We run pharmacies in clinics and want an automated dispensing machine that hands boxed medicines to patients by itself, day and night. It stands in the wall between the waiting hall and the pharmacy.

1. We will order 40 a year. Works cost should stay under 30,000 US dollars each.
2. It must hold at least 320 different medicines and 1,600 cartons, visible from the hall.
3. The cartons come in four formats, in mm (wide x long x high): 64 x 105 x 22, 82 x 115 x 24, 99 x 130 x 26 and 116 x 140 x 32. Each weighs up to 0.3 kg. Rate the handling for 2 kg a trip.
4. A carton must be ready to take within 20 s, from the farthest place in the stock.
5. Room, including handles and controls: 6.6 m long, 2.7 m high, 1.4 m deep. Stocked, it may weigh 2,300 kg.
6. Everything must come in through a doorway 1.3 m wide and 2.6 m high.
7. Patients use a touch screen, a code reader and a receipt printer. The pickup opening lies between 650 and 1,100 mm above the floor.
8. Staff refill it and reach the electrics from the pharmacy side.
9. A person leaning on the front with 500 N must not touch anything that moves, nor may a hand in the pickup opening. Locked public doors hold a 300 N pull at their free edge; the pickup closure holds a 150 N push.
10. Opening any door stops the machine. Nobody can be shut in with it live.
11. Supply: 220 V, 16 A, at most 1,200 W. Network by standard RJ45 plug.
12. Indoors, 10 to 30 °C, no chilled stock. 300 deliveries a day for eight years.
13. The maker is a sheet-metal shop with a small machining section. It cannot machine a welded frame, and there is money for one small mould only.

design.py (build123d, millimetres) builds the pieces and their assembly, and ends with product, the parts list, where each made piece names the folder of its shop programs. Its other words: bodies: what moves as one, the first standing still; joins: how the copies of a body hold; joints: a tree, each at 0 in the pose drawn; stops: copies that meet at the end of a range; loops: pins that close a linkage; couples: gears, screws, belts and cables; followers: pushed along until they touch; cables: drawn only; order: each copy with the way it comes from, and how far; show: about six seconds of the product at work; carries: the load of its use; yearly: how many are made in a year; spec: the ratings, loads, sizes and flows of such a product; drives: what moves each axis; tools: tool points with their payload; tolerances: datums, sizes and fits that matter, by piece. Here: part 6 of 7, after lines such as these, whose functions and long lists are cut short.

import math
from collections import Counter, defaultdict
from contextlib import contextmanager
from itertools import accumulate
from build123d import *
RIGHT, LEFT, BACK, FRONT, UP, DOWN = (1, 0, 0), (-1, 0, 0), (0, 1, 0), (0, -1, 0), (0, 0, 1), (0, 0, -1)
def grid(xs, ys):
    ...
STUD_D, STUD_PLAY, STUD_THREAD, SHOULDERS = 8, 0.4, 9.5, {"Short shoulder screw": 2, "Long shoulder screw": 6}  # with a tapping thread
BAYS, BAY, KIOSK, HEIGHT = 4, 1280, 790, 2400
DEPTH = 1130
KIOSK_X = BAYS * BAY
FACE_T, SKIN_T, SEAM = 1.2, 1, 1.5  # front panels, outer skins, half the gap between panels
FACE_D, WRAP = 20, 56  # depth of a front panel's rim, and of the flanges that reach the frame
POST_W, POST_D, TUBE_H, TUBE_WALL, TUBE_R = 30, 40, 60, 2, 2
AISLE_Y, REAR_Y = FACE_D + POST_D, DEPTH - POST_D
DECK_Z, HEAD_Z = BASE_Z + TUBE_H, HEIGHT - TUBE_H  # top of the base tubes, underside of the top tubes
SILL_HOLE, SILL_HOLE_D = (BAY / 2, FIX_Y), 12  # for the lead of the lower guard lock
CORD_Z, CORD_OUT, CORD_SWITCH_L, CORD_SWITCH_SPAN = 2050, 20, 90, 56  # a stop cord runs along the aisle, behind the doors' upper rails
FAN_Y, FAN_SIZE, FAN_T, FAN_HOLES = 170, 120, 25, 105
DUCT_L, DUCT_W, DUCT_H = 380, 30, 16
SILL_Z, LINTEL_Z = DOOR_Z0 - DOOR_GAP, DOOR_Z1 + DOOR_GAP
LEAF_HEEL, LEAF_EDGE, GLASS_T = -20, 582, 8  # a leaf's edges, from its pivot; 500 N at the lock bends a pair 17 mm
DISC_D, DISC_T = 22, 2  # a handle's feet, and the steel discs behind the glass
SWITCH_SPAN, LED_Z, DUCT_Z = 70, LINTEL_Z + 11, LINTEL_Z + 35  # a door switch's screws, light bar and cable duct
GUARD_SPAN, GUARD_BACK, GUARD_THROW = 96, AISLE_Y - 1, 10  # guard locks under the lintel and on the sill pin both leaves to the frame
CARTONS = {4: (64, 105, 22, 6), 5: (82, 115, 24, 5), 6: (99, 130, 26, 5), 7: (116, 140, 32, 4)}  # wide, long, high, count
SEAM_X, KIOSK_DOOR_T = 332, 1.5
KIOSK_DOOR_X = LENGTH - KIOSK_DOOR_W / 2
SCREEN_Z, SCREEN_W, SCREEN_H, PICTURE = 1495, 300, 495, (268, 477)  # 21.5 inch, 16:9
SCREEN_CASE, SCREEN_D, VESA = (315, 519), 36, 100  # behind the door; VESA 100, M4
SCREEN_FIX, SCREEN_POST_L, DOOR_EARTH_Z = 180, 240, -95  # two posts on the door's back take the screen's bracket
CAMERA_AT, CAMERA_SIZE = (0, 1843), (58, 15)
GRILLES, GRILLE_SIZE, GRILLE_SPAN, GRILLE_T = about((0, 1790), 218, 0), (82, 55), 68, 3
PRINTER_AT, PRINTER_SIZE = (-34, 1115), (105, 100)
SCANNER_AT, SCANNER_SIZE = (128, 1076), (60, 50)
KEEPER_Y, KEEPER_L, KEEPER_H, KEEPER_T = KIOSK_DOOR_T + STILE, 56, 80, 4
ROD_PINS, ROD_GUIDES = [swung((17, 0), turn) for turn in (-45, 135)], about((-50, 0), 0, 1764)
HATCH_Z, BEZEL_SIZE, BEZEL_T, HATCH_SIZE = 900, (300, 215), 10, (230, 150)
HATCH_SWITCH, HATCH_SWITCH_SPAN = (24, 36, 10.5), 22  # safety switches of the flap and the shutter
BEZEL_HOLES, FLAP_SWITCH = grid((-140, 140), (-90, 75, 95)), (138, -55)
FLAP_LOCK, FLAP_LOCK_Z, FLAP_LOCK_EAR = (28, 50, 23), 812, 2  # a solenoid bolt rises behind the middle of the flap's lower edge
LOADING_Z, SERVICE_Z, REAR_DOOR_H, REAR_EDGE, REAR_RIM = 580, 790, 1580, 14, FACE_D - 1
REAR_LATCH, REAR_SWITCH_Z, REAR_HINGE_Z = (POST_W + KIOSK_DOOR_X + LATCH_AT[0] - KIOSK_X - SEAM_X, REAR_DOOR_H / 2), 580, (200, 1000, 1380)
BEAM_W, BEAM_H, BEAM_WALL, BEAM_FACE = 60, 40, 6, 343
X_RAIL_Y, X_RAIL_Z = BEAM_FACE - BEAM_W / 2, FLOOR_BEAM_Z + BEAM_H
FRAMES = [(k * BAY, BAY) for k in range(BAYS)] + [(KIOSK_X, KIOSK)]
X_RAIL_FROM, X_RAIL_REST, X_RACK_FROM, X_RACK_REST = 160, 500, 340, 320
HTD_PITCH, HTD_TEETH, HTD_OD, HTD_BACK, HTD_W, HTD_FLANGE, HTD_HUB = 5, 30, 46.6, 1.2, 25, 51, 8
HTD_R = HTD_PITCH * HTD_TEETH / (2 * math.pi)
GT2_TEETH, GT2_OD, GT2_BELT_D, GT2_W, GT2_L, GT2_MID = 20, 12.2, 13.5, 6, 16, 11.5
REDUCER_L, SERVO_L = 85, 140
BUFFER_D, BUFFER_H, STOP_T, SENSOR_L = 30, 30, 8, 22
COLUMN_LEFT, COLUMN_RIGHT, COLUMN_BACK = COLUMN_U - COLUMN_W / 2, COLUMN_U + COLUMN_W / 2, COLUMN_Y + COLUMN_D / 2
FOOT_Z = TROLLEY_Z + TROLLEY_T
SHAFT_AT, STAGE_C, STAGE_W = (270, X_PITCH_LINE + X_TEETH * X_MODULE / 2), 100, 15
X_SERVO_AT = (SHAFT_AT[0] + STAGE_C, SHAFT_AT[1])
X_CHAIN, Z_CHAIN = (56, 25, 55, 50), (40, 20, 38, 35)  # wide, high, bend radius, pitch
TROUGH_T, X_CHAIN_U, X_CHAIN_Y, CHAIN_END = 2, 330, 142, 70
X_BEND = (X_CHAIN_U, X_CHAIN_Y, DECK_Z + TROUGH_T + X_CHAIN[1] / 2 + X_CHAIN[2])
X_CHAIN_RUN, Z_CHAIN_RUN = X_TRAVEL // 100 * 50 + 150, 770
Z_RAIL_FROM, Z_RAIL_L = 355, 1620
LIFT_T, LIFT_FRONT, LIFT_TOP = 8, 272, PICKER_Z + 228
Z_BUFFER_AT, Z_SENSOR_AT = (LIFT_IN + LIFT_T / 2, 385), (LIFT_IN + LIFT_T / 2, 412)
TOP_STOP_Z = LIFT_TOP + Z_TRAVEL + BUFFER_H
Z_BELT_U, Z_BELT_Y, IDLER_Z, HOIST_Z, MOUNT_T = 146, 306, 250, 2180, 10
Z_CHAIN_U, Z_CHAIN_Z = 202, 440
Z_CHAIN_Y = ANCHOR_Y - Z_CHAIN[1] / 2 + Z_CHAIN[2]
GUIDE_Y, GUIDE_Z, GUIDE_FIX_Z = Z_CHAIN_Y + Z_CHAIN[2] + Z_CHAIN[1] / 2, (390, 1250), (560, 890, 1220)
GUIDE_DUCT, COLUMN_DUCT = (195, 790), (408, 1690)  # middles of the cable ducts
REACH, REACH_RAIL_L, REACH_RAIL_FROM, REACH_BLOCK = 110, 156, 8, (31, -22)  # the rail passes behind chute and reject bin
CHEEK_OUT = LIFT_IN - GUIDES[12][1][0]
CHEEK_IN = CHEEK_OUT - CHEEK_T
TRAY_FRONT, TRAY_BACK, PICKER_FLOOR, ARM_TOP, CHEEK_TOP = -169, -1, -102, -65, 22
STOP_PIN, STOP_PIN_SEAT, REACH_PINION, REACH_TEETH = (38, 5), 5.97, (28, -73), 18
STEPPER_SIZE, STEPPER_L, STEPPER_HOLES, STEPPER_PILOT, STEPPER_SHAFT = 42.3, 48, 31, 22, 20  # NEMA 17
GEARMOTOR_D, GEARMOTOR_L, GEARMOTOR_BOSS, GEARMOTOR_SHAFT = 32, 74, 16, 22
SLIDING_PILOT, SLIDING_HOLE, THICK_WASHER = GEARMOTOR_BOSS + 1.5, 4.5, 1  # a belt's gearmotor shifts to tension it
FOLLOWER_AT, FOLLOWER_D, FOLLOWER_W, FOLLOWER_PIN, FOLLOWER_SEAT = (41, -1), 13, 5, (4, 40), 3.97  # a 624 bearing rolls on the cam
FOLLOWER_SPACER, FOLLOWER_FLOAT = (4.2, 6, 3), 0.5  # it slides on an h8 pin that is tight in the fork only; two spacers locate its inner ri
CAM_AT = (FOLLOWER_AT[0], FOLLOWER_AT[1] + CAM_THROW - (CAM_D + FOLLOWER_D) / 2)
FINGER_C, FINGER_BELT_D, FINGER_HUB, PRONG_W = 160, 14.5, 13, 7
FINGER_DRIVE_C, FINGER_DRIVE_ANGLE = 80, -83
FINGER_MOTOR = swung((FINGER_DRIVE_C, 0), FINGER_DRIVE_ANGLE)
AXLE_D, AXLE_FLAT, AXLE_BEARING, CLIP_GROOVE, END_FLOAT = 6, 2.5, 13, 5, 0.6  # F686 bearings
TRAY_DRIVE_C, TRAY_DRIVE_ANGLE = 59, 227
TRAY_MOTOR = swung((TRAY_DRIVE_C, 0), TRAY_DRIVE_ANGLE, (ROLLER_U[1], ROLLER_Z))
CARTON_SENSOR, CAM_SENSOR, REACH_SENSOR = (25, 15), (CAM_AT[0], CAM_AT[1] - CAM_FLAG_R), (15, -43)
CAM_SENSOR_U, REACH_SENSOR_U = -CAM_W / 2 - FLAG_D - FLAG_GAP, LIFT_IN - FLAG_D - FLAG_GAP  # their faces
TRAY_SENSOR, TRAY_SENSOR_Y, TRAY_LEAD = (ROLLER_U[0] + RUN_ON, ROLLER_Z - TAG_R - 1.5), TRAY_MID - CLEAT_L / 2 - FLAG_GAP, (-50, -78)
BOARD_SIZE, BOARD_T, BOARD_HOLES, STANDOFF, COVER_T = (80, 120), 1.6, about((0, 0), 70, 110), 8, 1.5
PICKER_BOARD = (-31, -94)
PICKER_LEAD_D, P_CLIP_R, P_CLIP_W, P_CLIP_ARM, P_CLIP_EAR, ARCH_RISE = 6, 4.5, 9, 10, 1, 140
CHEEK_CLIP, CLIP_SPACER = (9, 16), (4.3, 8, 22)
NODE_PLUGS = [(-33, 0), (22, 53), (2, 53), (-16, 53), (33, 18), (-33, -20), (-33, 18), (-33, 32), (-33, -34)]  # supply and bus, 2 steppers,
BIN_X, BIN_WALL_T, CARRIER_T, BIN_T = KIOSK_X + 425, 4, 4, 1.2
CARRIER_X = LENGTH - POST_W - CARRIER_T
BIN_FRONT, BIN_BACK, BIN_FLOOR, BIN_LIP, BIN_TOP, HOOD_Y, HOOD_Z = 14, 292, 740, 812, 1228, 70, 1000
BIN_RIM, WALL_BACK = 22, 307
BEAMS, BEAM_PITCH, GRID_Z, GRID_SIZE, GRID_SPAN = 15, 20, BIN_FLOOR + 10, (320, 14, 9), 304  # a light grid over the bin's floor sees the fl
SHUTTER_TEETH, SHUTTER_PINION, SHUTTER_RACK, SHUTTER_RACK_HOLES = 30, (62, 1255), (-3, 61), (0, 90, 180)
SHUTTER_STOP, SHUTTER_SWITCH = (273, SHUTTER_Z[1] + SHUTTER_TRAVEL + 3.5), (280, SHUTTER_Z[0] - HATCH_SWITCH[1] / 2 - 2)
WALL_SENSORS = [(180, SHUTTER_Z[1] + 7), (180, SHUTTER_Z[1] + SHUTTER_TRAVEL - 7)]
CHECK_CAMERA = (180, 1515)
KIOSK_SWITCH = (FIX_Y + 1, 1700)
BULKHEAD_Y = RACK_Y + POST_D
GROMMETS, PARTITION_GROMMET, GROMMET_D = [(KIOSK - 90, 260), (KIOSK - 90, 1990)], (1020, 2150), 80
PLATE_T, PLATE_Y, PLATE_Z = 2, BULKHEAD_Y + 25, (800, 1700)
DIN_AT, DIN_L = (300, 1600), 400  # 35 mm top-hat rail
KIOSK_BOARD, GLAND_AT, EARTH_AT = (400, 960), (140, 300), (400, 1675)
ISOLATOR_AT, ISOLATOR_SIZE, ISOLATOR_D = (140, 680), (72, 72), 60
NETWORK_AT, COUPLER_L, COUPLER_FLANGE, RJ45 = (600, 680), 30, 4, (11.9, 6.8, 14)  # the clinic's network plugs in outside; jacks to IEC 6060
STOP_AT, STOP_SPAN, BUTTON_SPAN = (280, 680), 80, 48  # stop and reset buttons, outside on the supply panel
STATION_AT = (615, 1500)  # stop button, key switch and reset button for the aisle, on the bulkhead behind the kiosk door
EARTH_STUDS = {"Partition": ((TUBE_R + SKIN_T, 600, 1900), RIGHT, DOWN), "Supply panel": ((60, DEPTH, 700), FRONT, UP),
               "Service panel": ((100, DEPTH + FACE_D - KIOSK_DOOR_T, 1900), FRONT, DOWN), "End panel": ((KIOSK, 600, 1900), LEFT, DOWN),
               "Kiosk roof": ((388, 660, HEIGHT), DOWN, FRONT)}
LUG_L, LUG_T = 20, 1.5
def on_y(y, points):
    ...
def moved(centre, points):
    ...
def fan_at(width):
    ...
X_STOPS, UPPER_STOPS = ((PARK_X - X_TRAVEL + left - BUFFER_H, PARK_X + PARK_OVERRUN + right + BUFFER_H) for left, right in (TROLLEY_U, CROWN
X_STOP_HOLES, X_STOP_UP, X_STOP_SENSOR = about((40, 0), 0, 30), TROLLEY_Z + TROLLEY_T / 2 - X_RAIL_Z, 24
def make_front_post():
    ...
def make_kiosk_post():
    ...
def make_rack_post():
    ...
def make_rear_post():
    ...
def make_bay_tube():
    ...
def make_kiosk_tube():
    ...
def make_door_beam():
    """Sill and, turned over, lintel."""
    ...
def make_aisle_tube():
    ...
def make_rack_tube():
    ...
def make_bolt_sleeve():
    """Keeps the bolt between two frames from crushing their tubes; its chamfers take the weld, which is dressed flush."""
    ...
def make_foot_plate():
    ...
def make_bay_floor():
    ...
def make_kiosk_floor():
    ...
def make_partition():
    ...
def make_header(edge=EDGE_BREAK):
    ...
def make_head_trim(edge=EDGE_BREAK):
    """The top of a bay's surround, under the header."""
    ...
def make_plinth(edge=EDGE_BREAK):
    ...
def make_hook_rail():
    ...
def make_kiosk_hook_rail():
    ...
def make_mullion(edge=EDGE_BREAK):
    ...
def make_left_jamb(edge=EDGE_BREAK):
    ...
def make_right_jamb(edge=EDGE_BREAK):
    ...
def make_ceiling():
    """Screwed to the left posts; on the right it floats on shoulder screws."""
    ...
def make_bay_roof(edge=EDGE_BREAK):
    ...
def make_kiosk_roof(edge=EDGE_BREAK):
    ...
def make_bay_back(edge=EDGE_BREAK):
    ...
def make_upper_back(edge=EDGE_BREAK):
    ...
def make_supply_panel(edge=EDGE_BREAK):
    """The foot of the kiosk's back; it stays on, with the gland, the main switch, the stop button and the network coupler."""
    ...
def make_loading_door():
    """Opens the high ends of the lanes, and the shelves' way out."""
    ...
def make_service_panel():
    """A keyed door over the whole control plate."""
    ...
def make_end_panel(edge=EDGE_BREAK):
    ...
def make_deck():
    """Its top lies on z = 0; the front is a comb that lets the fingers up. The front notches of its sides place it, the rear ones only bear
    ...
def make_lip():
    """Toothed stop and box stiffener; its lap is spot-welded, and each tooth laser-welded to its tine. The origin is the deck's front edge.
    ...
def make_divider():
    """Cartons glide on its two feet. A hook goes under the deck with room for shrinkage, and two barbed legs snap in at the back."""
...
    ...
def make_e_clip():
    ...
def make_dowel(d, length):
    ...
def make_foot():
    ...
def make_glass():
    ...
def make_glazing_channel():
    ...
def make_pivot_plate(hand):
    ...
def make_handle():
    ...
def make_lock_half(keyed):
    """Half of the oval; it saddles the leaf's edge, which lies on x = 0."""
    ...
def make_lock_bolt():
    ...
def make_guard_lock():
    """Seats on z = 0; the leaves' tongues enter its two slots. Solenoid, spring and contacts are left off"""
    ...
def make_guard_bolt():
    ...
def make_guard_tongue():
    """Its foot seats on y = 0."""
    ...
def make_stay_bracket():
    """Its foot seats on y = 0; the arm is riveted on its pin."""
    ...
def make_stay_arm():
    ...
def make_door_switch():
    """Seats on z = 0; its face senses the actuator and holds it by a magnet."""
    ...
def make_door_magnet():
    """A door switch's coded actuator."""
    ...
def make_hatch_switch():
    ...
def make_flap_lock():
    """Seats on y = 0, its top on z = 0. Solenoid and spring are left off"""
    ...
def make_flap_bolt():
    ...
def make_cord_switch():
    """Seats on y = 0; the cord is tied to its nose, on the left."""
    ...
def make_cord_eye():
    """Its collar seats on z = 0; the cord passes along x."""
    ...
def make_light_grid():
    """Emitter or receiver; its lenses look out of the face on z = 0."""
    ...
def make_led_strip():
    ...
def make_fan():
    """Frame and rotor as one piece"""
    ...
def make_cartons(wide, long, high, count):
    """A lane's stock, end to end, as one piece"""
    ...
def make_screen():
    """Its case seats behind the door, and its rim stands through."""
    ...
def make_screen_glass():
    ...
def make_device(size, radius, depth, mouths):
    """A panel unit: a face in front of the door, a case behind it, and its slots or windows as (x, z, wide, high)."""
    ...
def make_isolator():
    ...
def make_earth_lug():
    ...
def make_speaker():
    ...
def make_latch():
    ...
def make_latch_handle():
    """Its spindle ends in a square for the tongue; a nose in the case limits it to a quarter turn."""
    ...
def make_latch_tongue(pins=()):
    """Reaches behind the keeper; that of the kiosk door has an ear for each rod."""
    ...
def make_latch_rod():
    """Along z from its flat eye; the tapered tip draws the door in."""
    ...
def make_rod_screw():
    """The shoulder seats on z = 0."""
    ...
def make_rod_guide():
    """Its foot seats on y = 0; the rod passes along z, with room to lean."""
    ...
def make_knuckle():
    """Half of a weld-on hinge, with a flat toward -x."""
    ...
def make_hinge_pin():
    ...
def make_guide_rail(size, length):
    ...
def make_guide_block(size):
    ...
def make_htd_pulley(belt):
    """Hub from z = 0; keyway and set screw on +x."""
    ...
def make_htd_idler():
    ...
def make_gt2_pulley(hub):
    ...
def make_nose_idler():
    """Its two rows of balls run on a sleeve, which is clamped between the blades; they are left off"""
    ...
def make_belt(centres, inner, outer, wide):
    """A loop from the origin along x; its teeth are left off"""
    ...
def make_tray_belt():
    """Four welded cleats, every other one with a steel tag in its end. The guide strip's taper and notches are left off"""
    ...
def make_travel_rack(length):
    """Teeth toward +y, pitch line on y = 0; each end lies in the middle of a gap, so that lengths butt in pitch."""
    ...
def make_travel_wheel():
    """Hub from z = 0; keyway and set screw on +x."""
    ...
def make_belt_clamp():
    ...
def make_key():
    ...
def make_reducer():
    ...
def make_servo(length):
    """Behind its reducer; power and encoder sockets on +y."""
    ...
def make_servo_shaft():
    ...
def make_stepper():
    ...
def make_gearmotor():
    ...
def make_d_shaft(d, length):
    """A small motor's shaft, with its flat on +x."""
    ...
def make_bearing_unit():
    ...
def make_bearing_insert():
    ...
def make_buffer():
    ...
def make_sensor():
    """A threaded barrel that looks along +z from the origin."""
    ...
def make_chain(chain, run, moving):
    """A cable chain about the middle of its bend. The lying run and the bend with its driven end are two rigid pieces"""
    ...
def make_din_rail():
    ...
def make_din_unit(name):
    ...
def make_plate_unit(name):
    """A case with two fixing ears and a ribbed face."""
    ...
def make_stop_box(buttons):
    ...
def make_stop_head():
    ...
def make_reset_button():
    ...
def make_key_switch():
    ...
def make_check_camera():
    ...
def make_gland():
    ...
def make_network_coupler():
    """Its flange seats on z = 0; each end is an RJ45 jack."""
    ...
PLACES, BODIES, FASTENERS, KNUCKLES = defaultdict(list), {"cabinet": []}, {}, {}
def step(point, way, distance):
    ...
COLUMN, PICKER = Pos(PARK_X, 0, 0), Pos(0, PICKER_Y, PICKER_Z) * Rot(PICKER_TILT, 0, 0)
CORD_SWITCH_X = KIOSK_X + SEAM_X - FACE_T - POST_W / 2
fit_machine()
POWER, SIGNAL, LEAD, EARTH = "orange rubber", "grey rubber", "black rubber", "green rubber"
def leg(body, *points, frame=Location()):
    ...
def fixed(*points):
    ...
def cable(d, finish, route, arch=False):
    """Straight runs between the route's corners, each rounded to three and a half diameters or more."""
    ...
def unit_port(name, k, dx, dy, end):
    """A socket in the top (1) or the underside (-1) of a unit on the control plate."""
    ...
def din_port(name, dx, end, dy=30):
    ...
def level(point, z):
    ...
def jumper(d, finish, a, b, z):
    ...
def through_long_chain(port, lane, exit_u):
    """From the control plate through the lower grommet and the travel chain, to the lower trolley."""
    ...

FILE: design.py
def wire_axes():
    def riding(*points):
        return leg("travel", *points, frame=COLUMN)

    deck, behind, socket_y = X_BEND[2] + X_CHAIN[2], GUIDE_Y + TROUGH_T + DUCT_H / 2, X_SERVO_AT[1] - 44
    beside = COLUMN_RIGHT + DUCT_H / 2
    for d, finish, lane, u, socket, dy in ((7, POWER, 19, 219, 47, 125), (6, SIGNAL, 12, 212, 11, 105)):
        z = FOOT_Z + REDUCER_L + SERVO_L - socket
        cable(d, finish, through_long_chain(unit_port("Servo drive", 0, 0, dy, -1), lane, u)
              + riding((u, 285, deck), (u, 285, z), (X_SERVO_AT[0], 285, z), (X_SERVO_AT[0], socket_y, z)))
    for d, finish, lane, u, socket, dy, z in ((7, POWER, -2, 198, 47, 135, 2080), (6, SIGNAL, -9, 191, 11, 115, 2060)):
        motor_u, y = COLUMN_RIGHT + MOUNT_T + REDUCER_L + SERVO_L - socket, COLUMN_DUCT[0] + lane + 1
        cable(d, finish, through_long_chain(unit_port("Servo drive", 1, 0, dy, -1), lane, u)
              + riding((u, 300, deck), (u, 300, 300), (u, behind, 300), (u, behind, 1340), (beside, y, 1440),
                       (beside, y, z), (beside, Z_BELT_Y, z), (motor_u, Z_BELT_Y, z), (motor_u, Z_BELT_Y, HOIST_Z - 44)))
    rear, (u, y), over = COLUMN_BACK + 4, Z_SENSOR_AT, TOP_STOP_Z + 100
    cable(4, LEAD, through_long_chain(unit_port("Servo drive", 1, 0, 95, -1), -15, 186)
          + riding((186, behind, deck), (186, behind, 1340), (beside, 417, 1440), (beside, 417, TOP_STOP_Z - 60), (beside, rear, TOP_STOP_Z), (beside, rear, over),
                   (u, rear, over), (u, y, TOP_STOP_Z + 60), (u, y, TOP_STOP_Z + SENSOR_L - 6)))
    cable(4, LEAD, through_long_chain(unit_port("Servo drive", 1, 0, 85, -1), -20, 182)
          + riding((182, 300, deck), (184, rear + 1, deck + 30), (184, rear + 1, 150), (u, y, 150), (u, y, FOOT_Z + 6 - SENSOR_L)))
    up, down, left = Z_CHAIN_Y - Z_CHAIN[2], Z_CHAIN_Y + Z_CHAIN[2], -CHEEK_OUT - CLIP_SPACER[2] - P_CLIP_R
    crest, sag, bridge = GUIDE_Z[1] + 50, Z_CHAIN_Z - Z_CHAIN[2], LIFT_TOP + P_CLIP_R
    cable(PICKER_LEAD_D, LEAD, through_long_chain(din_port("Terminal row", -42, -1, 46), 5, 205)
          + riding((205, 300, deck), (205, 300, 300), (205, behind, 300), (205, behind, 1040), (250, behind, 1160), (250, behind, crest), (Z_CHAIN_U, down, crest))
          + leg("lift", (Z_CHAIN_U, down, sag), (Z_CHAIN_U, up, sag), (Z_CHAIN_U, up, bridge), (0, up, bridge), frame=COLUMN)
          + leg("reach", *on_y(CHEEK_CLIP[0] - P_CLIP_ARM, grid([left], (ARCH_RISE, CHEEK_TOP, 0))),
                *on_y(PICKER_BOARD[1], [(left, -80), (node_plug(0)[0] + PICKER_BOARD[0], -80)]), frame=COLUMN * PICKER), arch=True)
    gate_x, gate_z = KIOSK_X + GROMMETS[0][0], GROMMETS[0][1]
    y, z, front = X_RAIL_Y + X_STOP_SENSOR, X_RAIL_Z + X_STOP_UP, BEAM_FACE - BEAM_W - 5
    for dy, dx, tail in ((75, -10, [*on_y(front, [(gate_x - 10, gate_z + 10), (gate_x - 35, z), (gate_x - 35, DECK_Z + 3), (45, DECK_Z + 3), (45, z)]), (45, y, z),
                                    (X_STOPS[0] + 8 - SENSOR_L, y, z)]),
                         (55, 10, [(gate_x + 10, 420, gate_z - 10), (gate_x + 50, 370, z), (gate_x + 50, y - 2 * X_STOP_SENSOR, z),
                                   (X_STOPS[1] - 8 + SENSOR_L, y - 2 * X_STOP_SENSOR, z)])):
        port = unit_port("Servo drive", 0, 0, dy, -1)
        cable(4, LEAD, fixed(port, level(port, gate_z - dx), (gate_x + dx, port[1], gate_z - dx), *tail))


def node_plug(k):
    return *NODE_PLUGS[k], STANDOFF + BOARD_T + 7

def wire_picker():
    def lead(k, *points):
        x, y, z = Vector(node_plug(k)) + Vector(*PICKER_BOARD, PICKER_FLOOR - COVER_T)
        cable(2.5, LEAD, leg("reach", (x, y, z - 7), (x, y, points[0][2]), *points, frame=COLUMN * PICKER))

    tail, edge = -CHEEK_IN - SENSOR_L, STEPPER_SIZE / 2
    lead(1, (35, -24, REACH_PINION[1]), (35, REACH_PINION[0] - edge, REACH_PINION[1]))
    lead(2, (22, -14, -67), (22, 10, -67), (22, 10, CAM_AT[1]), (22, CAM_AT[0] - edge, CAM_AT[1]))
    lead(3, (12, -16, -70), (12, *FINGER_MOTOR), (GEARMOTOR_L - CHEEK_IN, *FINGER_MOTOR))
    lead(4, (10, -60, -72), (TRAY_MOTOR[0], -76, TRAY_MOTOR[1]), (TRAY_MOTOR[0], TRAY_FRONT + GEARMOTOR_L, TRAY_MOTOR[1]))
    y, z = REACH_SENSOR
    lead(5, (0, -84, -67), (17, -30, -67), (17, y + 2, -67), (17, y + 2, z), (50, y + 2, z), (REACH_SENSOR_U - SENSOR_L, y, z))
    for k, sensor, end in ((6, CARTON_SENSOR, tail), (7, CAM_SENSOR, CAM_SENSOR_U - SENSOR_L)):
        lead(k, (tail - 10, PICKER_BOARD[1] + NODE_PLUGS[k][1], -77), (tail - 10, *sensor), (end, *sensor))
    tail = TRAY_SENSOR_Y - SENSOR_L
    lead(8, *on_y(TRAY_FRONT + 15, [TRAY_LEAD]), *on_y(tail - 12, [TRAY_LEAD, TRAY_SENSOR]), *on_y(tail, [TRAY_SENSOR]))


def wire_supply():
    gland, top, low = (KIOSK_X + GLAND_AT[0], DEPTH, GLAND_AT[1]), DIN_AT[1] + 95, DIN_AT[1] - 95
    switch, half = (KIOSK_X + ISOLATOR_AT[0], DEPTH - 50, ISOLATOR_AT[1]), ISOLATOR_SIZE[1] / 2 - 2
    cable(10, LEAD, fixed(step(gland, BACK, 40), step(gland, FRONT, 50), step(switch, DOWN, half)))
    breaker, riser = din_port("Breaker", -9, 1), (KIOSK_X + 70, PLATE_Y + 5, PLATE_Z[0])
    cable(6, LEAD, fixed(step(switch, UP, half), level(switch, riser[2]), riser, level(riser, top), level(breaker, top), breaker))
    jumper(6, LEAD, din_port("Breaker", 9, 1), unit_port("Mains filter", 0, 0, 30, 1), top + 45)
    jumper(6, LEAD, unit_port("Mains filter", 0, 0, 30, -1), din_port("Terminal row", 40, -1), low)
    jumper(6, LEAD, din_port("Terminal row", -40, 1), din_port("Contactor", -10, 1), top + 20)
    jumper(6, LEAD, din_port("Terminal row", 20, -1, 20), unit_port("Power supply", 0, -30, 20, 1), low - 60)
    jumper(5, "red rubber", din_port("Terminal row", 0, -1, 12), unit_port("Power supply", 0, 40, 12, 1), low - 80)
    jumper(4, "red rubber", din_port("Terminal row", 30, -1), unit_port("Computer", 0, -60, 30, 1), low - 40)
    jumper(4, "red rubber", din_port("Terminal row", -35, -1), din_port("Safety relay", 5, -1), low)
    jumper(4, "red rubber", din_port("Safety relay", -5, 1), din_port("Contactor", 12, 1), top)
    for k in range(2):
        jumper(6, LEAD, din_port("Contactor", 20 * k - 15, -1), unit_port("Servo drive", k, -18, 30, 1), low - 30 - 30 * k)
        jumper(4, "red rubber", din_port("Safety relay", -6, -1, 20 + 20 * k), unit_port("Servo drive", k, 12, 70, 1), low - 10 * k)
    for k in range(2):  # 24 V to the contactor's third pole, and back to the terminals of the nodes and the brakes
        jumper(4, "red rubber", din_port("Terminal row", -28 + 7 * k, -1, 44), din_port("Contactor", 19 - 7 * k, -1, 44), low + 20 - 8 * k)
        jumper(4, "red rubber", din_port("Terminal row", -7 - 7 * k, -1, 44), unit_port("Servo drive", k, -10, 125, 1), low - 26 + 6 * k)
    jumper(4, SIGNAL, din_port("Terminal row", 10, -1, 44), unit_port("Computer", 0, -68, 45, 1), low - 50)
    jumper(4, SIGNAL, din_port("Safety relay", 5, -1, 10), unit_port("Computer", 0, -68, 10, 1), low - 30)
    jumper(4, SIGNAL, unit_port("Computer", 0, -50, 45, 1), unit_port("Servo drive", 1, 10, 45, 1), low - 90)
    jumper(4, SIGNAL, unit_port("Servo drive", 1, 0, 100, 1), unit_port("Servo drive", 0, 0, 100, 1), low - 90)
    earth, lug = din_port("Terminal row", -40, 1, 5), (KIOSK_X + EARTH_AT[0] - LUG_L, PLATE_Y + 3, EARTH_AT[1])
    cable(4, EARTH, fixed(earth, level(earth, lug[2]), lug))
    for k, (sheet, (point, inward, toward)) in enumerate(EARTH_STUDS.items()):
        earth, lug = din_port("Terminal row", 7 * k - 40, 1, 45), step(step(step(point, RIGHT, KIOSK_X), inward, 3), toward, LUG_L)
        if toward == FRONT:
            cable(4, EARTH, fixed(earth, level(earth, lug[2]), lug))
        else:
            z = top + 70 + 8 * k
            cable(4, EARTH, fixed(earth, level(earth, z)) + leg("service door" if sheet == "Service panel" else "cabinet", level(lug, z), lug))
    port, box = din_port("Safety relay", 16, -1, 44), (KIOSK_X + STOP_AT[0], DEPTH + SKIN_T, STOP_AT[1])
    cable(5, LEAD, fixed(port, level(port, box[2]), step(box, FRONT, 120), box))
    port, jack = unit_port("Computer", 0, 0, 30, -1), (KIOSK_X + NETWORK_AT[0], DEPTH + SKIN_T - COUPLER_L + RJ45[2], NETWORK_AT[1])
    cable(5, SIGNAL, fixed(port, level(port, jack[2]), jack))
    # Through the partition and over the ceilings, then down between two racks to each loading door's switch.
    # The last lead stays in the kiosk, and comes down beside the end panel to the service door's switch.
    for bay, (x0, width) in enumerate(FRAMES):
        port, (y, z), x = din_port("Safety relay", -16, 1, 15 + 7 * bay), PARTITION_GROMMET, x0 + width - POST_W / 2
        switch = (x - POST_W / 2 - 12, DEPTH + FACE_D - KIOSK_SWITCH[0] - 10, (LOADING_Z if width == BAY else SERVICE_Z) + REAR_SWITCH_Z)
        y, z = y + 6 * bay - 9, z - 25
        cable(4, LEAD, fixed(port, level(port, z), (port[0], y, z), (x, y, z), (x, y, switch[2]), step(switch, FRONT, 35), switch))


def wire_front():
    gates = iter(grid(range(-21, 22, 7), range(-14, 15, 7)))

    def out(port, y):
        """Up from a socket, and forward through the upper grommet as far as y."""
        x, z = moved((KIOSK_X + GROMMETS[1][0], GROMMETS[1][1]), [next(gates)])[0]
        return [port, level(port, z), (x, port[1], z), (x, y, z)]

    def drop(port, y, x, z):
        head = out(port, y)
        return [*head, (x, y, head[-1][2]), (x, y, z)]

    def from_node(k):
        x, z, _ = node_plug(k)
        x, y, z = KIOSK_X + KIOSK_BOARD[0] - x, PLATE_Y + 80 + 6 * k, KIOSK_BOARD[1] + z
        return (x, PLATE_Y - PLATE_T + STANDOFF + BOARD_T, z), (x, y, z)

    port, (plug, turn) = din_port("Terminal row", -NODE_PLUGS[0][0], -1, 46), from_node(0)
    cable(6, LEAD, fixed(port, level(port, plug[2]), plug))
    wall = BIN_X + BIN_WALL_T
    for k, (y, z), x, room in ((3, SHUTTER_PINION, wall + GEARMOTOR_L, 30), (5, WALL_SENSORS[0], BIN_X + SENSOR_L, 45), (6, WALL_SENSORS[1], BIN_X + SENSOR_L, 30)):
        plug, turn = from_node(k)
        cable(3, LEAD, fixed(plug, *drop(turn, y + 10, x + room, z + 60), (x + room, y, z), (x, y, z)))
    (plug, turn), under = from_node(7), BIN_FLOOR - 50
    emitter, receiver = ((CARRIER_X - 30, y, GRID_Z - GRID_SIZE[1] / 2) for y in (BIN_FRONT - GRID_SIZE[2] / 2, BIN_BACK + GRID_SIZE[2] / 2))
    head = out(turn, receiver[1])
    cable(3, LEAD, fixed(plug, *head, level(head[-1], GRID_Z + GRID_SIZE[1] / 2)))
    jumper(3, LEAD, receiver, emitter, under)
    head, switch = out(din_port("Safety relay", 16, 1, 45), WALL_BACK), (BIN_X - HATCH_SWITCH[2] / 2, SHUTTER_SWITCH[0], SHUTTER_SWITCH[1] - HATCH_SWITCH[1] / 2)
    cable(4, LEAD, fixed(*head, level(head[-1], under), level(switch, under), switch))
    cable(4, SIGNAL, fixed(*out(unit_port("Computer", 0, -38, 48, 1), CHECK_CAMERA[0]), (BIN_X - 20, CHECK_CAMERA[0], 1900), (BIN_X - 20, CHECK_CAMERA[0], CHECK_CAMERA[1] + 16)))
    switch_x = KIOSK_X + SEAM_X + 22
    cable(4, LEAD, fixed(*drop(din_port("Safety relay", 5, 1, 38), KIOSK_SWITCH[0], switch_x + 30, KIOSK_SWITCH[1]), (switch_x, *KIOSK_SWITCH)))

    x, y, z = KIOSK_X + STATION_AT[0] + BUTTON_SPAN, BULKHEAD_Y - 35, STATION_AT[1] + 34
    cable(6, LEAD, fixed(*drop(din_port("Safety relay", 10, 1, 22), y, x, z)))
    y = AISLE_Y + CORD_OUT
    head = out(din_port("Safety relay", 10, 1, 12), y)
    cable(4, LEAD, fixed(*head, level(head[-1], CORD_Z), (CORD_SWITCH_X + POST_W / 2, y, CORD_Z)))
    cable(3, "red plastic", fixed((CORD_SWITCH_X - CORD_SWITCH_L, y, CORD_Z), (POST_W / 2, y, CORD_Z)))  # the stop cord

    def to_door(finish, port, y, *points, start=()):
        """The door's leads hang in a loop beside its hinges."""
        head = out(port, y)
        cable(4, finish, fixed(*start, *head, level(head[-1], points[0][2])) + leg("kiosk door", *points, frame=Pos(KIOSK_DOOR_X, 0, 0)))

    devices = [(-90, SCREEN_D, SCREEN_Z + 150), (CAMERA_AT[0], 30, CAMERA_AT[1]), *[(x, KIOSK_DOOR_T + 20, z) for x, z in GRILLES]]
    leads = [(SIGNAL, unit_port("Computer", 0, 32 + 7 * k, 12 + 6 * k, 1), end) for k, end in enumerate(devices)]
    leads.append(("red rubber", din_port("Terminal row", 42, 1, 15), (-60, SCREEN_D, SCREEN_Z + 120)))
    for k, (finish, port, (x, y, z)) in enumerate(leads):
        to_door(finish, port, 150 + 8 * k, (45 + 6 * k, 65, 1520), (45 + 6 * k, 65, z), (x, 65, z), (x, y, z))
    printer, scanner = ((x, 45, z + high / 2 - 2) for (x, z), (_, high) in ((PRINTER_AT, PRINTER_SIZE), (SCANNER_AT, SCANNER_SIZE)))
    leads = [(SIGNAL, unit_port("Computer", 0, 60 + 7 * k, 36 + 6 * k, 1), end) for k, end in enumerate((printer, step(scanner, FRONT, 4)))]
    leads.append(("red rubber", din_port("Terminal row", 42, 1, 25), step(printer, RIGHT, 20)))
    for k, (finish, port, end) in enumerate(leads):
        to_door(finish, port, 200 + 8 * k, level(end, 1340), end)
    lug = (SCREEN_FIX, KEEPER_Y + 3, SCREEN_Z + DOOR_EARTH_Z - LUG_L)
    to_door(EARTH, din_port("Terminal row", -20, 1, 20), 228, (lug[0], 50, 1330), level(lug, 1330), lug)
    x, y, z = FLAP_SWITCH[0] + HATCH_SWITCH[0] / 2, KIOSK_DOOR_T + HATCH_SWITCH[2] / 2, HATCH_Z + FLAP_SWITCH[1]
    to_door(LEAD, din_port("Safety relay", 16, 1, 35), 236, (x + 20, 50, 1300), (x + 20, y, 1300), (x + 20, y, z), (x, y, z))
    (plug, turn), z = from_node(4), FLAP_LOCK_Z - 32
    to_door(LEAD, turn, 244, (x + 28, 50, 1290), (x + 28, y, 1290), (x + 28, y, z), (FLAP_LOCK[0] / 2, y, z), start=[plug])
    # Through the lower grommet and along the base, then up through each sill into its guard lock.
    for bay in range(BAYS):
        port, middle = din_port("Safety relay", -16, -1, 10 + 7 * bay), bay * BAY + SILL_HOLE[0]
        x, y, z, low = KIOSK_X + GROMMETS[0][0] - 20 + 5 * bay, AISLE_Y + 21 - 5 * bay, GROMMETS[0][1] + 22, DECK_Z + 3
        cable(4, LEAD, fixed(port, level(port, z), (x, port[1], z), (x, y, z), (x, y, low), (middle, y, low), (middle, y, low + 50),
                             (middle, SILL_HOLE[1], low + 110), (middle, SILL_HOLE[1], SILL_Z)))
    # Along the lintels: one lead each for every bay's guard lock, light bar and fan.
    for bay in range(BAYS):
        middle = (bay + 0.5) * BAY
        fan_x, fan_z = middle + FAN_SIZE / 2, HEIGHT - FAN_T / 2
        ends = ([(middle, GUARD_BACK + 45, LINTEL_Z - 12), (middle, GUARD_BACK, LINTEL_Z - 12)],
                [(middle + 580, AISLE_Y + 3, LED_Z), (middle + 550, AISLE_Y + 3, LED_Z)],
                [(fan_x + 40, FAN_Y, fan_z), (fan_x, FAN_Y, fan_z)])
        for k, end in enumerate(ends):
            port = din_port("Terminal row", 5 * bay + 22 * k - 27, 1, 4 + 6 * bay + 18 * (k - 1)) if k else din_port("Safety relay", 0, 1, 8 + 5 * bay)
            y, z = AISLE_Y + DUCT_H / 2 + 4.5 * (k - 1), DUCT_Z + 7.5 - 5 * bay
            head = out(port, y)
            cable(4, LEAD, fixed(*head, level(head[-1], z), (end[0][0] + 40 * (k == 1), y, z), *end))
    port, (x, y) = din_port("Terminal row", 42, 1, 45), fan_at(KIOSK)
    cable(4, LEAD, fixed(port, level(port, HEIGHT - FAN_T / 2), (KIOSK_X + x, y - FAN_SIZE / 2, HEIGHT - FAN_T / 2)))


for wire in (wire_supply, wire_axes, wire_picker, wire_front):
    wire()


def placed(shape, name):
    return [place * shape for place in PLACES[name]]


if __name__ == "__main__":
    assembly = Compound(children=[
        *placed(make_front_post(), "Front post"),  # Front post
        *placed(make_kiosk_post(), "Kiosk post"),  # Kiosk post
        *placed(make_rack_post(), "Rack post"),  # Rack post
        *placed(make_rear_post(), "Rear post"),  # Rear post
        *placed(make_bay_tube(), "Bay tube"),  # Bay tube
        *placed(make_kiosk_tube(), "Kiosk tube"),  # Kiosk tube
        *placed(make_door_beam(), "Door beam"),  # Door beam
        *placed(make_aisle_tube(), "Aisle tube"),  # Aisle tube
        *placed(make_rack_tube(), "Rack tube"),  # Rack tube
        *placed(make_bolt_sleeve(), "Bolt sleeve"),  # Bolt sleeve
        *placed(make_foot_plate(), "Foot plate"),  # Foot plate
        *placed(make_bay_floor(), "Bay floor"),  # Bay floor
        *placed(make_kiosk_floor(), "Kiosk floor"),  # Kiosk floor
        *placed(make_partition(), "Partition"),  # Partition
        *placed(make_header(), "Header"),  # Header
        *placed(make_head_trim(), "Head trim"),  # Head trim
        *placed(make_plinth(), "Plinth"),  # Plinth
        *placed(make_hook_rail(), "Hook rail"),  # Hook rail
        *placed(make_mullion(), "Mullion"),  # Mullion
        *placed(make_left_jamb(), "Left jamb"),  # Left jamb
        *placed(make_right_jamb(), "Right jamb"),  # Right jamb
        *placed(make_ceiling(), "Ceiling"),  # Ceiling
        *placed(make_bay_roof(), "Bay roof"),  # Bay roof
        *placed(make_kiosk_roof(), "Kiosk roof"),  # Kiosk roof
        *placed(make_bay_back(), "Bay back"),  # Bay back
        *placed(make_upper_back(), "Upper back"),  # Upper back
        *placed(make_loading_door(), "Loading door"),  # Loading door
        *placed(make_rear_stile(), "Rear stile"),  # Rear stile
        *placed(make_supply_panel(), "Supply panel"),  # Supply panel
        *placed(make_service_panel(), "Service panel"),  # Service panel
        *placed(make_door_stop(), "Door stop"),  # Door stop
        *placed(make_latch_keeper(), "Latch keeper"),  # Latch keeper
        *placed(make_rod_keeper(), "Rod keeper"),  # Rod keeper
        *placed(make_end_panel(), "End panel"),  # End panel
        *placed(make_deck(), "Deck"),  # Deck
        *placed(make_lip(), "Lip"),  # Lip
        *placed(make_divider(), "Divider"),  # Divider
        *placed(make_door_rail(), "Door rail"),  # Door rail
        *placed(make_mirrored_door_rail(), "Mirrored door rail"),  # Mirrored door rail
        *placed(make_clamp_strip(), "Clamp strip"),  # Clamp strip
        *placed(make_mirrored_clamp_strip(), "Mirrored clamp strip"),  # Mirrored clamp strip
        *placed(make_kiosk_front(), "Kiosk front"),  # Kiosk front
        *placed(make_kiosk_header(), "Kiosk header"),  # Kiosk header
        *placed(make_kiosk_hook_rail(), "Kiosk hook rail"),  # Kiosk hook rail
        *placed(make_door_jamb(), "Door jamb"),  # Door jamb
        *placed(make_kiosk_door(), "Kiosk door"),  # Kiosk door
        *placed(make_door_stile(), "Door stile"),  # Door stile
        *placed(make_screen_post(), "Screen post"),  # Screen post
        *placed(make_screen_bracket(), "Screen bracket"),  # Screen bracket
        *placed(make_grille(), "Grille"),  # Grille
        *placed(make_scanner_sign(), "Scanner sign"),  # Scanner sign
        *placed(make_bezel(), "Bezel"),  # Bezel
        *placed(make_flap(), "Flap"),  # Flap
        *placed(make_flap_block(), "Flap block"),  # Flap block
        *placed(make_bulkhead(), "Bulkhead"),  # Bulkhead
        *placed(make_control_plate(), "Control plate"),  # Control plate
        *placed(make_bin_carrier(), "Bin carrier"),  # Bin carrier
        *placed(make_pickup_bin(), "Pickup bin"),  # Pickup bin
        *placed(make_bin_hood(), "Bin hood"),  # Bin hood
        *placed(make_shutter_wall(), "Shutter wall"),  # Shutter wall
        *placed(make_shutter(), "Shutter"),  # Shutter
        *placed(make_shutter_runner(), "Shutter runner"),  # Shutter runner
        *placed(make_shutter_rack(), "Shutter rack"),  # Shutter rack
        *placed(make_shutter_pinion(), "Shutter pinion"),  # Shutter pinion
        *placed(make_chute(), "Chute"),  # Chute
        *placed(make_chute_spacer(), "Chute spacer"),  # Chute spacer
        *placed(make_reject_shelf(), "Reject shelf"),  # Reject shelf
        *placed(make_reject_bin(), "Reject bin"),  # Reject bin
        *placed(make_floor_beam(), "Floor beam"),  # Floor beam
        *placed(make_top_beam(), "Top beam"),  # Top beam
        *placed(make_kiosk_floor_beam(), "Kiosk floor beam"),  # Kiosk floor beam
        *placed(make_kiosk_top_beam(), "Kiosk top beam"),  # Kiosk top beam
        *placed(make_beam_washer(), "Beam washer"),  # Beam washer
        *placed(make_end_stop(), "End stop"),  # End stop
        *placed(make_upper_end_stop(), "Upper end stop"),  # Upper end stop
        *placed(make_bay_trough(), "Bay trough"),  # Bay trough
        *placed(make_kiosk_trough(), "Kiosk trough"),  # Kiosk trough
        *placed(make_glide_bar(), "Glide bar"),  # Glide bar
        *placed(make_lower_trolley(), "Lower trolley"),  # Lower trolley
        *placed(make_upper_trolley(), "Upper trolley"),  # Upper trolley
        *placed(make_chain_arm(), "Chain arm"),  # Chain arm
        *placed(make_column(), "Column"),  # Column
        *placed(make_shaft_tube(), "Shaft tube"),  # Shaft tube
        *placed(make_shaft_end(), "Shaft end"),  # Shaft end
        *placed(make_roller_post(), "Roller post"),  # Roller post
        *placed(make_idler_post(), "Idler post"),  # Idler post
        *placed(make_nut_strip(), "Nut strip"),  # Nut strip
        *placed(make_hoist_plate(), "Hoist plate"),  # Hoist plate
        *placed(make_idler_plate(), "Idler plate"),  # Idler plate
        *placed(make_jack_block(), "Jack block"),  # Jack block
        *placed(make_top_stop(), "Top stop"),  # Top stop
        *placed(make_chain_guide(), "Chain guide"),  # Chain guide
        *placed(make_lift_plate(), "Lift plate"),  # Lift plate
        *placed(make_belt_anchor(), "Belt anchor"),  # Belt anchor
        *placed(make_reach_rack(), "Reach rack"),  # Reach rack
        *placed(make_reach_pinion(), "Reach pinion"),  # Reach pinion
        *placed(make_slide_cheek(), "Slide cheek"),  # Slide cheek
        *placed(make_motor_cheek(), "Motor cheek"),  # Motor cheek
        *placed(make_tray_back(), "Tray back"),  # Tray back
        *placed(make_tray_front(), "Tray front"),  # Tray front
        *placed(make_tray_bed(), "Tray bed"),  # Tray bed
        *placed(make_picker_cover(), "Picker cover"),  # Picker cover
        *placed(make_drive_roller(), "Drive roller"),  # Drive roller
        *placed(make_idle_roller(), "Idle roller"),  # Idle roller
        *placed(make_finger_shaft(), "Finger shaft"),  # Finger shaft
        *placed(make_shaft_bracket(), "Shaft bracket"),  # Shaft bracket
        *placed(make_fork(), "Fork"),  # Fork
        *placed(make_blade(), "Blade"),  # Blade
        *placed(make_cam(), "Cam"),  # Cam
        *placed(make_cam_bracket(), "Cam bracket"),  # Cam bracket
        *placed(make_sensor_bracket(), "Sensor bracket"),  # Sensor bracket
        *placed(make_node_board(), "Node board"),  # Node board
        *placed(make_header(), "Blue header"),  # Blue header
        *placed(make_foot(), "Levelling foot"),  # Levelling foot
        *placed(make_glass(), "Glass"),  # Glass
        *placed(make_glazing_channel(), "Glazing channel"),  # Glazing channel
        *placed(make_pivot_plate(1), "Left pivot plate"),  # Left pivot plate
        *placed(make_pivot_plate(-1), "Right pivot plate"),  # Right pivot plate
        *placed(make_ring(8, 10.08, 10, 15), "Pivot socket"),  # Pivot socket
        *placed(make_handle(), "Handle"),  # Handle
        *placed(make_ring(6.2, 11.8, GLASS_T + 0.8, DISC_D), "Handle bush"),  # Handle bush
        *placed(make_ring(6.6, DISC_D, DISC_T), "Handle disc"),  # Handle disc
        *placed(make_sleeve_nut(), "Sleeve nut"),  # Sleeve nut
        *placed(make_lock_half(True), "Lock case"),  # Lock case
        *placed(make_lock_half(False), "Lock strike"),  # Lock strike
        *placed(make_lock_bolt(), "Lock bolt"),  # Lock bolt
        *placed(make_guard_lock(), "Guard lock"),  # Guard lock
        *placed(make_guard_bolt(), "Guard bolt"),  # Guard bolt
        *placed(make_guard_tongue(), "Guard tongue"),  # Guard tongue
        *placed(make_stay_bracket(), "Stay bracket"),  # Stay bracket
        *placed(make_stay_arm(), "Stay arm"),  # Stay arm
        *placed(make_door_switch(), "Door switch"),  # Door switch
        *placed(make_hatch_switch(), "Hatch switch"),  # Hatch switch
        *placed(make_flap_lock(), "Flap lock"),  # Flap lock
        *placed(make_flap_bolt(), "Flap bolt"),  # Flap bolt
        *placed(make_cord_switch(), "Cord switch"),  # Cord switch
        *placed(make_cord_eye(), "Cord eye"),  # Cord eye
        *placed(make_light_grid(), "Light grid emitter"),  # Light grid emitter
        *placed(make_light_grid(), "Light grid receiver"),  # Light grid receiver
        *placed(make_led_strip(), "LED strip"),  # LED strip
        *placed(make_fan(), "Fan"),  # Fan
        *placed(make_knuckle(), "Hinge knuckle"),  # Hinge knuckle
        *placed(make_knuckle(), "Rear knuckle"),  # Rear knuckle
        *placed(make_hinge_pin(), "Hinge pin"),  # Hinge pin
        *placed(make_screen(), "Screen"),  # Screen
        *placed(make_screen_glass(), "Screen glass"),  # Screen glass
        *placed(make_device(CAMERA_SIZE, 7, 30, [(-10, 0, 7, 7), (10, 0, 7, 7)]), "Face camera"),  # Face camera
        *placed(make_device(PRINTER_SIZE, 5, 62, [(0, 18, 72, 4), (0, -30, 24, 10)]), "Printer"),  # Printer
        *placed(make_device(SCANNER_SIZE, 5, 45, [(0, 0, 36, 30)]), "Scanner"),  # Scanner
        *placed(make_speaker(), "Speaker"),  # Speaker
        *placed(make_latch(), "Latch"),  # Latch
        *placed(make_latch_handle(), "Latch handle"),  # Latch handle
        *placed(make_latch_tongue(), "Latch tongue"),  # Latch tongue
        *placed(make_latch_tongue(ROD_PINS), "Three-point tongue"),  # Three-point tongue
        *placed(make_latch_rod(), "Latch rod"),  # Latch rod
        *placed(make_rod_screw(), "Rod screw"),  # Rod screw
        *placed(make_rod_guide(), "Rod guide"),  # Rod guide
        *placed(make_guide_rail(20, BAY), "Travel rail"),  # Travel rail
        *placed(make_guide_rail(20, X_RAIL_REST), "Short travel rail"),  # Short travel rail
        *placed(make_guide_block(20), "Travel block"),  # Travel block
        *placed(make_guide_rail(15, Z_RAIL_L), "Lift rail"),  # Lift rail
        *placed(make_guide_block(15), "Lift block"),  # Lift block
        *placed(make_guide_rail(12, REACH_RAIL_L), "Reach rail"),  # Reach rail
        *placed(make_guide_block(12), "Reach block"),  # Reach block
        *placed(make_travel_rack(BAY), "Travel rack"),  # Travel rack
        *placed(make_travel_rack(X_RACK_REST), "Short travel rack"),  # Short travel rack
        *placed(make_travel_wheel(), "Travel wheel"),  # Travel wheel
        *placed(make_belt_clamp(), "Belt clamp"),  # Belt clamp
        *placed(make_belt(STAGE_C, HTD_OD, 2 * (HTD_R + HTD_BACK), STAGE_W), "Stage belt"),  # Stage belt
        *placed(make_belt(HOIST_Z - IDLER_Z, HTD_OD, 2 * (HTD_R + HTD_BACK), HTD_W), "Lift belt"),  # Lift belt
        *placed(make_htd_pulley(STAGE_W), "Stage pulley"),  # Stage pulley
        *placed(make_htd_pulley(HTD_W), "Lift pulley"),  # Lift pulley
        *placed(make_htd_idler(), "Lift idler"),  # Lift idler
        *placed(make_ring(12.2, 16, 14), "Idler spacer"),  # Idler spacer
        *placed(make_key(), "Key"),  # Key
        *placed(make_reducer(), "Travel reducer"),  # Travel reducer
        *placed(make_servo(SERVO_L), "Travel servo"),  # Travel servo
        *placed(make_servo_shaft(), "Travel output shaft"),  # Travel output shaft
        *placed(make_reducer(), "Lift reducer"),  # Lift reducer
        *placed(make_servo(SERVO_L), "Lift servo"),  # Lift servo
        *placed(make_servo_shaft(), "Lift output shaft"),  # Lift output shaft
        *placed(make_bearing_unit(), "Bearing unit"),  # Bearing unit
        *placed(make_bearing_insert(), "Bearing insert"),  # Bearing insert
        *placed(make_ring(12, 17.1, 8), "Bearing inner ring"),  # Bearing inner ring
        *placed(make_ring(17.2, 28, 8), "Bearing outer ring"),  # Bearing outer ring
        *placed(make_buffer(), "Buffer"),  # Buffer
        *placed(make_sensor(), "Sensor"),  # Sensor
        *placed(make_sensor(), "Inductive sensor"),  # Inductive sensor
        *placed(make_sensor(), "Carton sensor"),  # Carton sensor
        *placed(make_slot_nut(), "Slot nut"),  # Slot nut

        *placed(make_chain(X_CHAIN, X_CHAIN_RUN, False), "Travel chain run"),  # Travel chain run
        *placed(make_chain(X_CHAIN, 2 * CHAIN_END, True), "Travel chain bend"),  # Travel chain bend
        *placed(make_chain(Z_CHAIN, Z_CHAIN_RUN, False), "Lift chain run"),  # Lift chain run
        *placed(make_chain(Z_CHAIN, 2 * CHAIN_END, True), "Lift chain bend"),  # Lift chain bend
        *placed(make_stepper(), "Stepper"),  # Stepper
        *placed(make_d_shaft(5, STEPPER_SHAFT), "Stepper shaft"),  # Stepper shaft
        *placed(make_gearmotor(), "Belt gearmotor"),  # Belt gearmotor
        *placed(make_d_shaft(AXLE_D, GEARMOTOR_SHAFT), "Belt gearmotor shaft"),  # Belt gearmotor shaft
        *placed(make_gearmotor(), "Shutter gearmotor"),  # Shutter gearmotor
        *placed(make_d_shaft(AXLE_D, GEARMOTOR_SHAFT), "Shutter gearmotor shaft"),  # Shutter gearmotor shaft
        *placed(make_ring(8.28, AXLE_BEARING, 5, 15), "Axle bearing outer ring"),  # Axle bearing outer ring
        *placed(make_ring(AXLE_D, 8.2, 5), "Axle bearing inner ring"),  # Axle bearing inner ring
        *placed(make_ring(7, FOLLOWER_D, FOLLOWER_W), "Cam roller outer ring"),  # Cam roller outer ring
        *placed(make_ring(FOLLOWER_PIN[0], 6.9, FOLLOWER_W), "Cam roller inner ring"),  # Cam roller inner ring
        *placed(make_gt2_pulley(16), "Small pulley"),  # Small pulley
        *placed(make_gt2_pulley(FINGER_HUB), "Finger pulley"),  # Finger pulley
        *placed(make_nose_idler(), "Nose idler"),  # Nose idler
        *placed(make_ring(3.1, 5, PRONG_W), "Nose sleeve"),  # Nose sleeve
        *placed(make_ring(AXLE_D + 0.05, 8.03, 6, 10), "Fork bush"),  # Fork bush
        *placed(make_belt(FINGER_C, GT2_OD, FINGER_BELT_D, GT2_W), "Finger belt"),  # Finger belt
        *placed(make_belt(FINGER_DRIVE_C, GT2_OD, GT2_BELT_D, GT2_W), "Finger drive belt"),  # Finger drive belt
        *placed(make_belt(TRAY_DRIVE_C, GT2_OD, GT2_BELT_D, GT2_W), "Tray drive belt"),  # Tray drive belt
        *placed(make_tray_belt(), "Tray belt"),  # Tray belt
        *placed(make_check_camera(), "Check camera"),  # Check camera
        *placed(make_stop_box(2), "Stop box"),  # Stop box
        *placed(make_stop_head(), "Stop head"),  # Stop head
        *placed(make_reset_button(), "Reset button"),  # Reset button
        *placed(make_stop_box(3), "Service box"),  # Service box
        *placed(make_stop_head(), "Service stop head"),  # Service stop head
        *placed(make_key_switch(), "Service key switch"),  # Service key switch
        *placed(make_reset_button(), "Service reset button"),  # Service reset button
        *placed(make_grommet(GROMMET_D - 8, GROMMET_D, SKIN_T, 1, 2), "Grommet"),  # Grommet
        *placed(make_din_rail(), "DIN rail"),  # DIN rail
        *placed(make_din_unit("Breaker"), "Breaker"),  # Breaker
        *placed(make_din_unit("Contactor"), "Contactor"),  # Contactor
        *placed(make_din_unit("Safety relay"), "Safety relay"),  # Safety relay
        *placed(make_din_unit("Terminal row"), "Terminal row"),  # Terminal row
        *placed(make_plate_unit("Servo drive"), "Servo drive"),  # Servo drive
        *placed(make_plate_unit("Power supply"), "Power supply"),  # Power supply
        *placed(make_plate_unit("Computer"), "Computer"),  # Computer
        *placed(make_plate_unit("Mains filter"), "Mains filter"),  # Mains filter
        *placed(make_isolator(), "Main switch"),  # Main switch
        *placed(make_earth_lug(), "Earth lug"),  # Earth lug
        *placed(make_gland(), "Gland"),  # Gland
        *placed(make_nut(20, 26, 5), "Gland nut"),  # Gland nut
        *placed(make_network_coupler(), "Network coupler"),  # Network coupler
        *placed(make_nut(20, 26, 5), "Coupler nut"),  # Coupler nut
        *placed(make_nut(3, 5.5, 1.5), "Thin nut M3"),  # Thin nut M3
        *placed(make_nut(4, 7, 3.2), "Nut M4"),  # Nut M4
        *placed(make_nut(10, 16, 8.4), "Nut M10"),  # Nut M10
        *placed(make_ring(5.3, 10, 1), "Washer M5"),  # Washer M5
        *placed(make_ring(8.4, 16, 1.6), "Washer M8"),  # Washer M8
        *placed(make_ring(3, 4.2, STANDOFF), "Standoff"),  # Standoff
        *placed(make_dowel(6, 28), "Stop pin"),  # Stop pin
        *placed(make_dowel(3, 20), "Flap pin"),  # Flap pin
        *placed(make_dowel(*FOLLOWER_PIN), "Roller pin"),  # Roller pin
        *placed(make_ring(*FOLLOWER_SPACER), "Roller spacer"),  # Roller spacer
        *placed(make_e_clip(), "Retaining clip"),  # Retaining clip
        *placed(make_nut(8, 13, 4), "Sensor nut"),  # Sensor nut
        *placed(make_ring(10.5, 20, 2), "Washer M10"),  # Washer M10
        *placed(make_ring(3.2, 9, THICK_WASHER), "Thick washer"),  # Thick washer
        *placed(make_clinch_nut(3), "Clinch nut M3"),  # Clinch nut M3
        *placed(make_clinch_nut(4), "Clinch nut M4"),  # Clinch nut M4
        *placed(make_rivet_nut(), "Rivet nut"),  # Rivet nut
        *placed(make_shim_pack(), "Shim pack"),  # Shim pack
        *placed(make_shoulder_screw(SHOULDERS["Short shoulder screw"]), "Short shoulder screw"),  # Short shoulder screw
        *placed(make_shoulder_screw(SHOULDERS["Long shoulder screw"]), "Long shoulder screw"),  # Long shoulder screw
        *placed(make_door_magnet(), "Door magnet"),  # Door magnet
        *placed(make_slot_grommet(), "Slot grommet"),  # Slot grommet
        *placed(make_ring(SILL_HOLE_D - 2, SILL_HOLE_D + 0.08, TUBE_H + 2, 16), "Cable bush"),  # Cable bush
        *placed(make_cable_duct(), "Cable duct"),  # Cable duct
        *placed(make_cable_clip(), "Cable clip"),  # Cable clip
        *placed(make_ring(*CLIP_SPACER), "Clip spacer"),  # Clip spacer
        *placed(make_cable_tray(), "Cable tray"),  # Cable tray
        *placed(make_cartons(*CARTONS[4][:3], 1), "Picked carton"),  # Picked carton
        *placed(make_button_screw(3, 5), "Button screw M3x5"),  # Button screw M3x5
        *placed(make_button_screw(3, 6), "Button screw M3x6"),  # Button screw M3x6
        *placed(make_button_screw(3, 8), "Button screw M3x8"),  # Button screw M3x8
        *placed(make_button_screw(3, 10), "Button screw M3x10"),  # Button screw M3x10
        *placed(make_button_screw(3, 12), "Button screw M3x12"),  # Button screw M3x12
        *placed(make_button_screw(4, 5), "Button screw M4x5"),  # Button screw M4x5
        *placed(make_button_screw(4, 6), "Button screw M4x6"),  # Button screw M4x6
        *placed(make_button_screw(4, 8), "Button screw M4x8"),  # Button screw M4x8
        *placed(make_button_screw(4, 12), "Button screw M4x12"),  # Button screw M4x12
        *placed(make_button_screw(5, 12), "Button screw M5x12"),  # Button screw M5x12
        *placed(make_button_screw(5, 16), "Button screw M5x16"),  # Button screw M5x16
        *placed(make_button_screw(6, 20), "Button screw M6x20"),  # Button screw M6x20
        *placed(make_cap_screw(3, 8), "Cap screw M3x8"),  # Cap screw M3x8
        *placed(make_cap_screw(3, 12), "Cap screw M3x12"),  # Cap screw M3x12
        *placed(make_cap_screw(4, 6), "Cap screw M4x6"),  # Cap screw M4x6
        *placed(make_cap_screw(4, 12), "Cap screw M4x12"),  # Cap screw M4x12
        *placed(make_cap_screw(4, 14), "Cap screw M4x14"),  # Cap screw M4x14
        *placed(make_cap_screw(4, 16), "Cap screw M4x16"),  # Cap screw M4x16
        *placed(make_cap_screw(4, 18), "Cap screw M4x18"),  # Cap screw M4x18
        *placed(make_cap_screw(4, 20), "Cap screw M4x20"),  # Cap screw M4x20
        *placed(make_cap_screw(4, 30), "Cap screw M4x30"),  # Cap screw M4x30
        *placed(make_cap_screw(5, 12), "Cap screw M5x12"),  # Cap screw M5x12
        *placed(make_cap_screw(5, 16), "Cap screw M5x16"),  # Cap screw M5x16
        *placed(make_cap_screw(5, 18), "Cap screw M5x18"),  # Cap screw M5x18
        *placed(make_cap_screw(5, 20), "Cap screw M5x20"),  # Cap screw M5x20
        *placed(make_cap_screw(5, 25), "Cap screw M5x25"),  # Cap screw M5x25
        *placed(make_cap_screw(6, 12), "Cap screw M6x12"),  # Cap screw M6x12
        *placed(make_cap_screw(6, 16), "Cap screw M6x16"),  # Cap screw M6x16
        *placed(make_cap_screw(6, 20), "Cap screw M6x20"),  # Cap screw M6x20
        *placed(make_cap_screw(6, 30), "Cap screw M6x30"),  # Cap screw M6x30
        *placed(make_cap_screw(8, 30), "Cap screw M8x30"),  # Cap screw M8x30
        *placed(make_cap_screw(8, 40), "Cap screw M8x40"),  # Cap screw M8x40
        *placed(make_cap_screw(8, 50), "Cap screw M8x50"),  # Cap screw M8x50
        *placed(make_cap_screw(10, 25), "Cap screw M10x25"),  # Cap screw M10x25
        *placed(make_cap_screw(10, 70), "Cap screw M10x70"),  # Cap screw M10x70
        *placed(make_set_screw(3, 4), "Set screw M3x4"),  # Set screw M3x4
        *placed(make_set_screw(4, 6), "Set screw M4x6"),  # Set screw M4x6
        *placed(make_set_screw(4, 8), "Set screw M4x8"),  # Set screw M4x8
        *placed(make_tapping_screw(4.8, 13), "Tapping screw 4.8x13"),  # Tapping screw 4.8x13
        *placed(make_cartons(*CARTONS[4]), "White cartons 64"),  # White cartons 64
        *placed(make_cartons(*CARTONS[5]), "White cartons 82"),  # White cartons 82
        *placed(make_cartons(*CARTONS[6]), "White cartons 99"),  # White cartons 99
        *placed(make_cartons(*CARTONS[7]), "White cartons 116"),  # White cartons 116
        *placed(make_cartons(*CARTONS[4]), "Green cartons 64"),  # Green cartons 64
        *placed(make_cartons(*CARTONS[5]), "Green cartons 82"),  # Green cartons 82
        *placed(make_cartons(*CARTONS[6]), "Green cartons 99"),  # Green cartons 99
        *placed(make_cartons(*CARTONS[7]), "Green cartons 116"),  # Green cartons 116
        *placed(make_cartons(*CARTONS[4]), "Blue cartons 64"),  # Blue cartons 64
        *placed(make_cartons(*CARTONS[5]), "Blue cartons 82"),  # Blue cartons 82
        *placed(make_cartons(*CARTONS[6]), "Blue cartons 99"),  # Blue cartons 99
        *placed(make_cartons(*CARTONS[7]), "Blue cartons 116"),  # Blue cartons 116
        *placed(make_cartons(*CARTONS[4]), "Ivory cartons 64"),  # Ivory cartons 64
        *placed(make_cartons(*CARTONS[5]), "Ivory cartons 82"),  # Ivory cartons 82
        *placed(make_cartons(*CARTONS[6]), "Ivory cartons 99"),  # Ivory cartons 99
        *placed(make_cartons(*CARTONS[7]), "Ivory cartons 116"),  # Ivory cartons 116
        *placed(make_cartons(*CARTONS[4]), "Yellow cartons 64"),  # Yellow cartons 64
        *placed(make_cartons(*CARTONS[5]), "Yellow cartons 82"),  # Yellow cartons 82
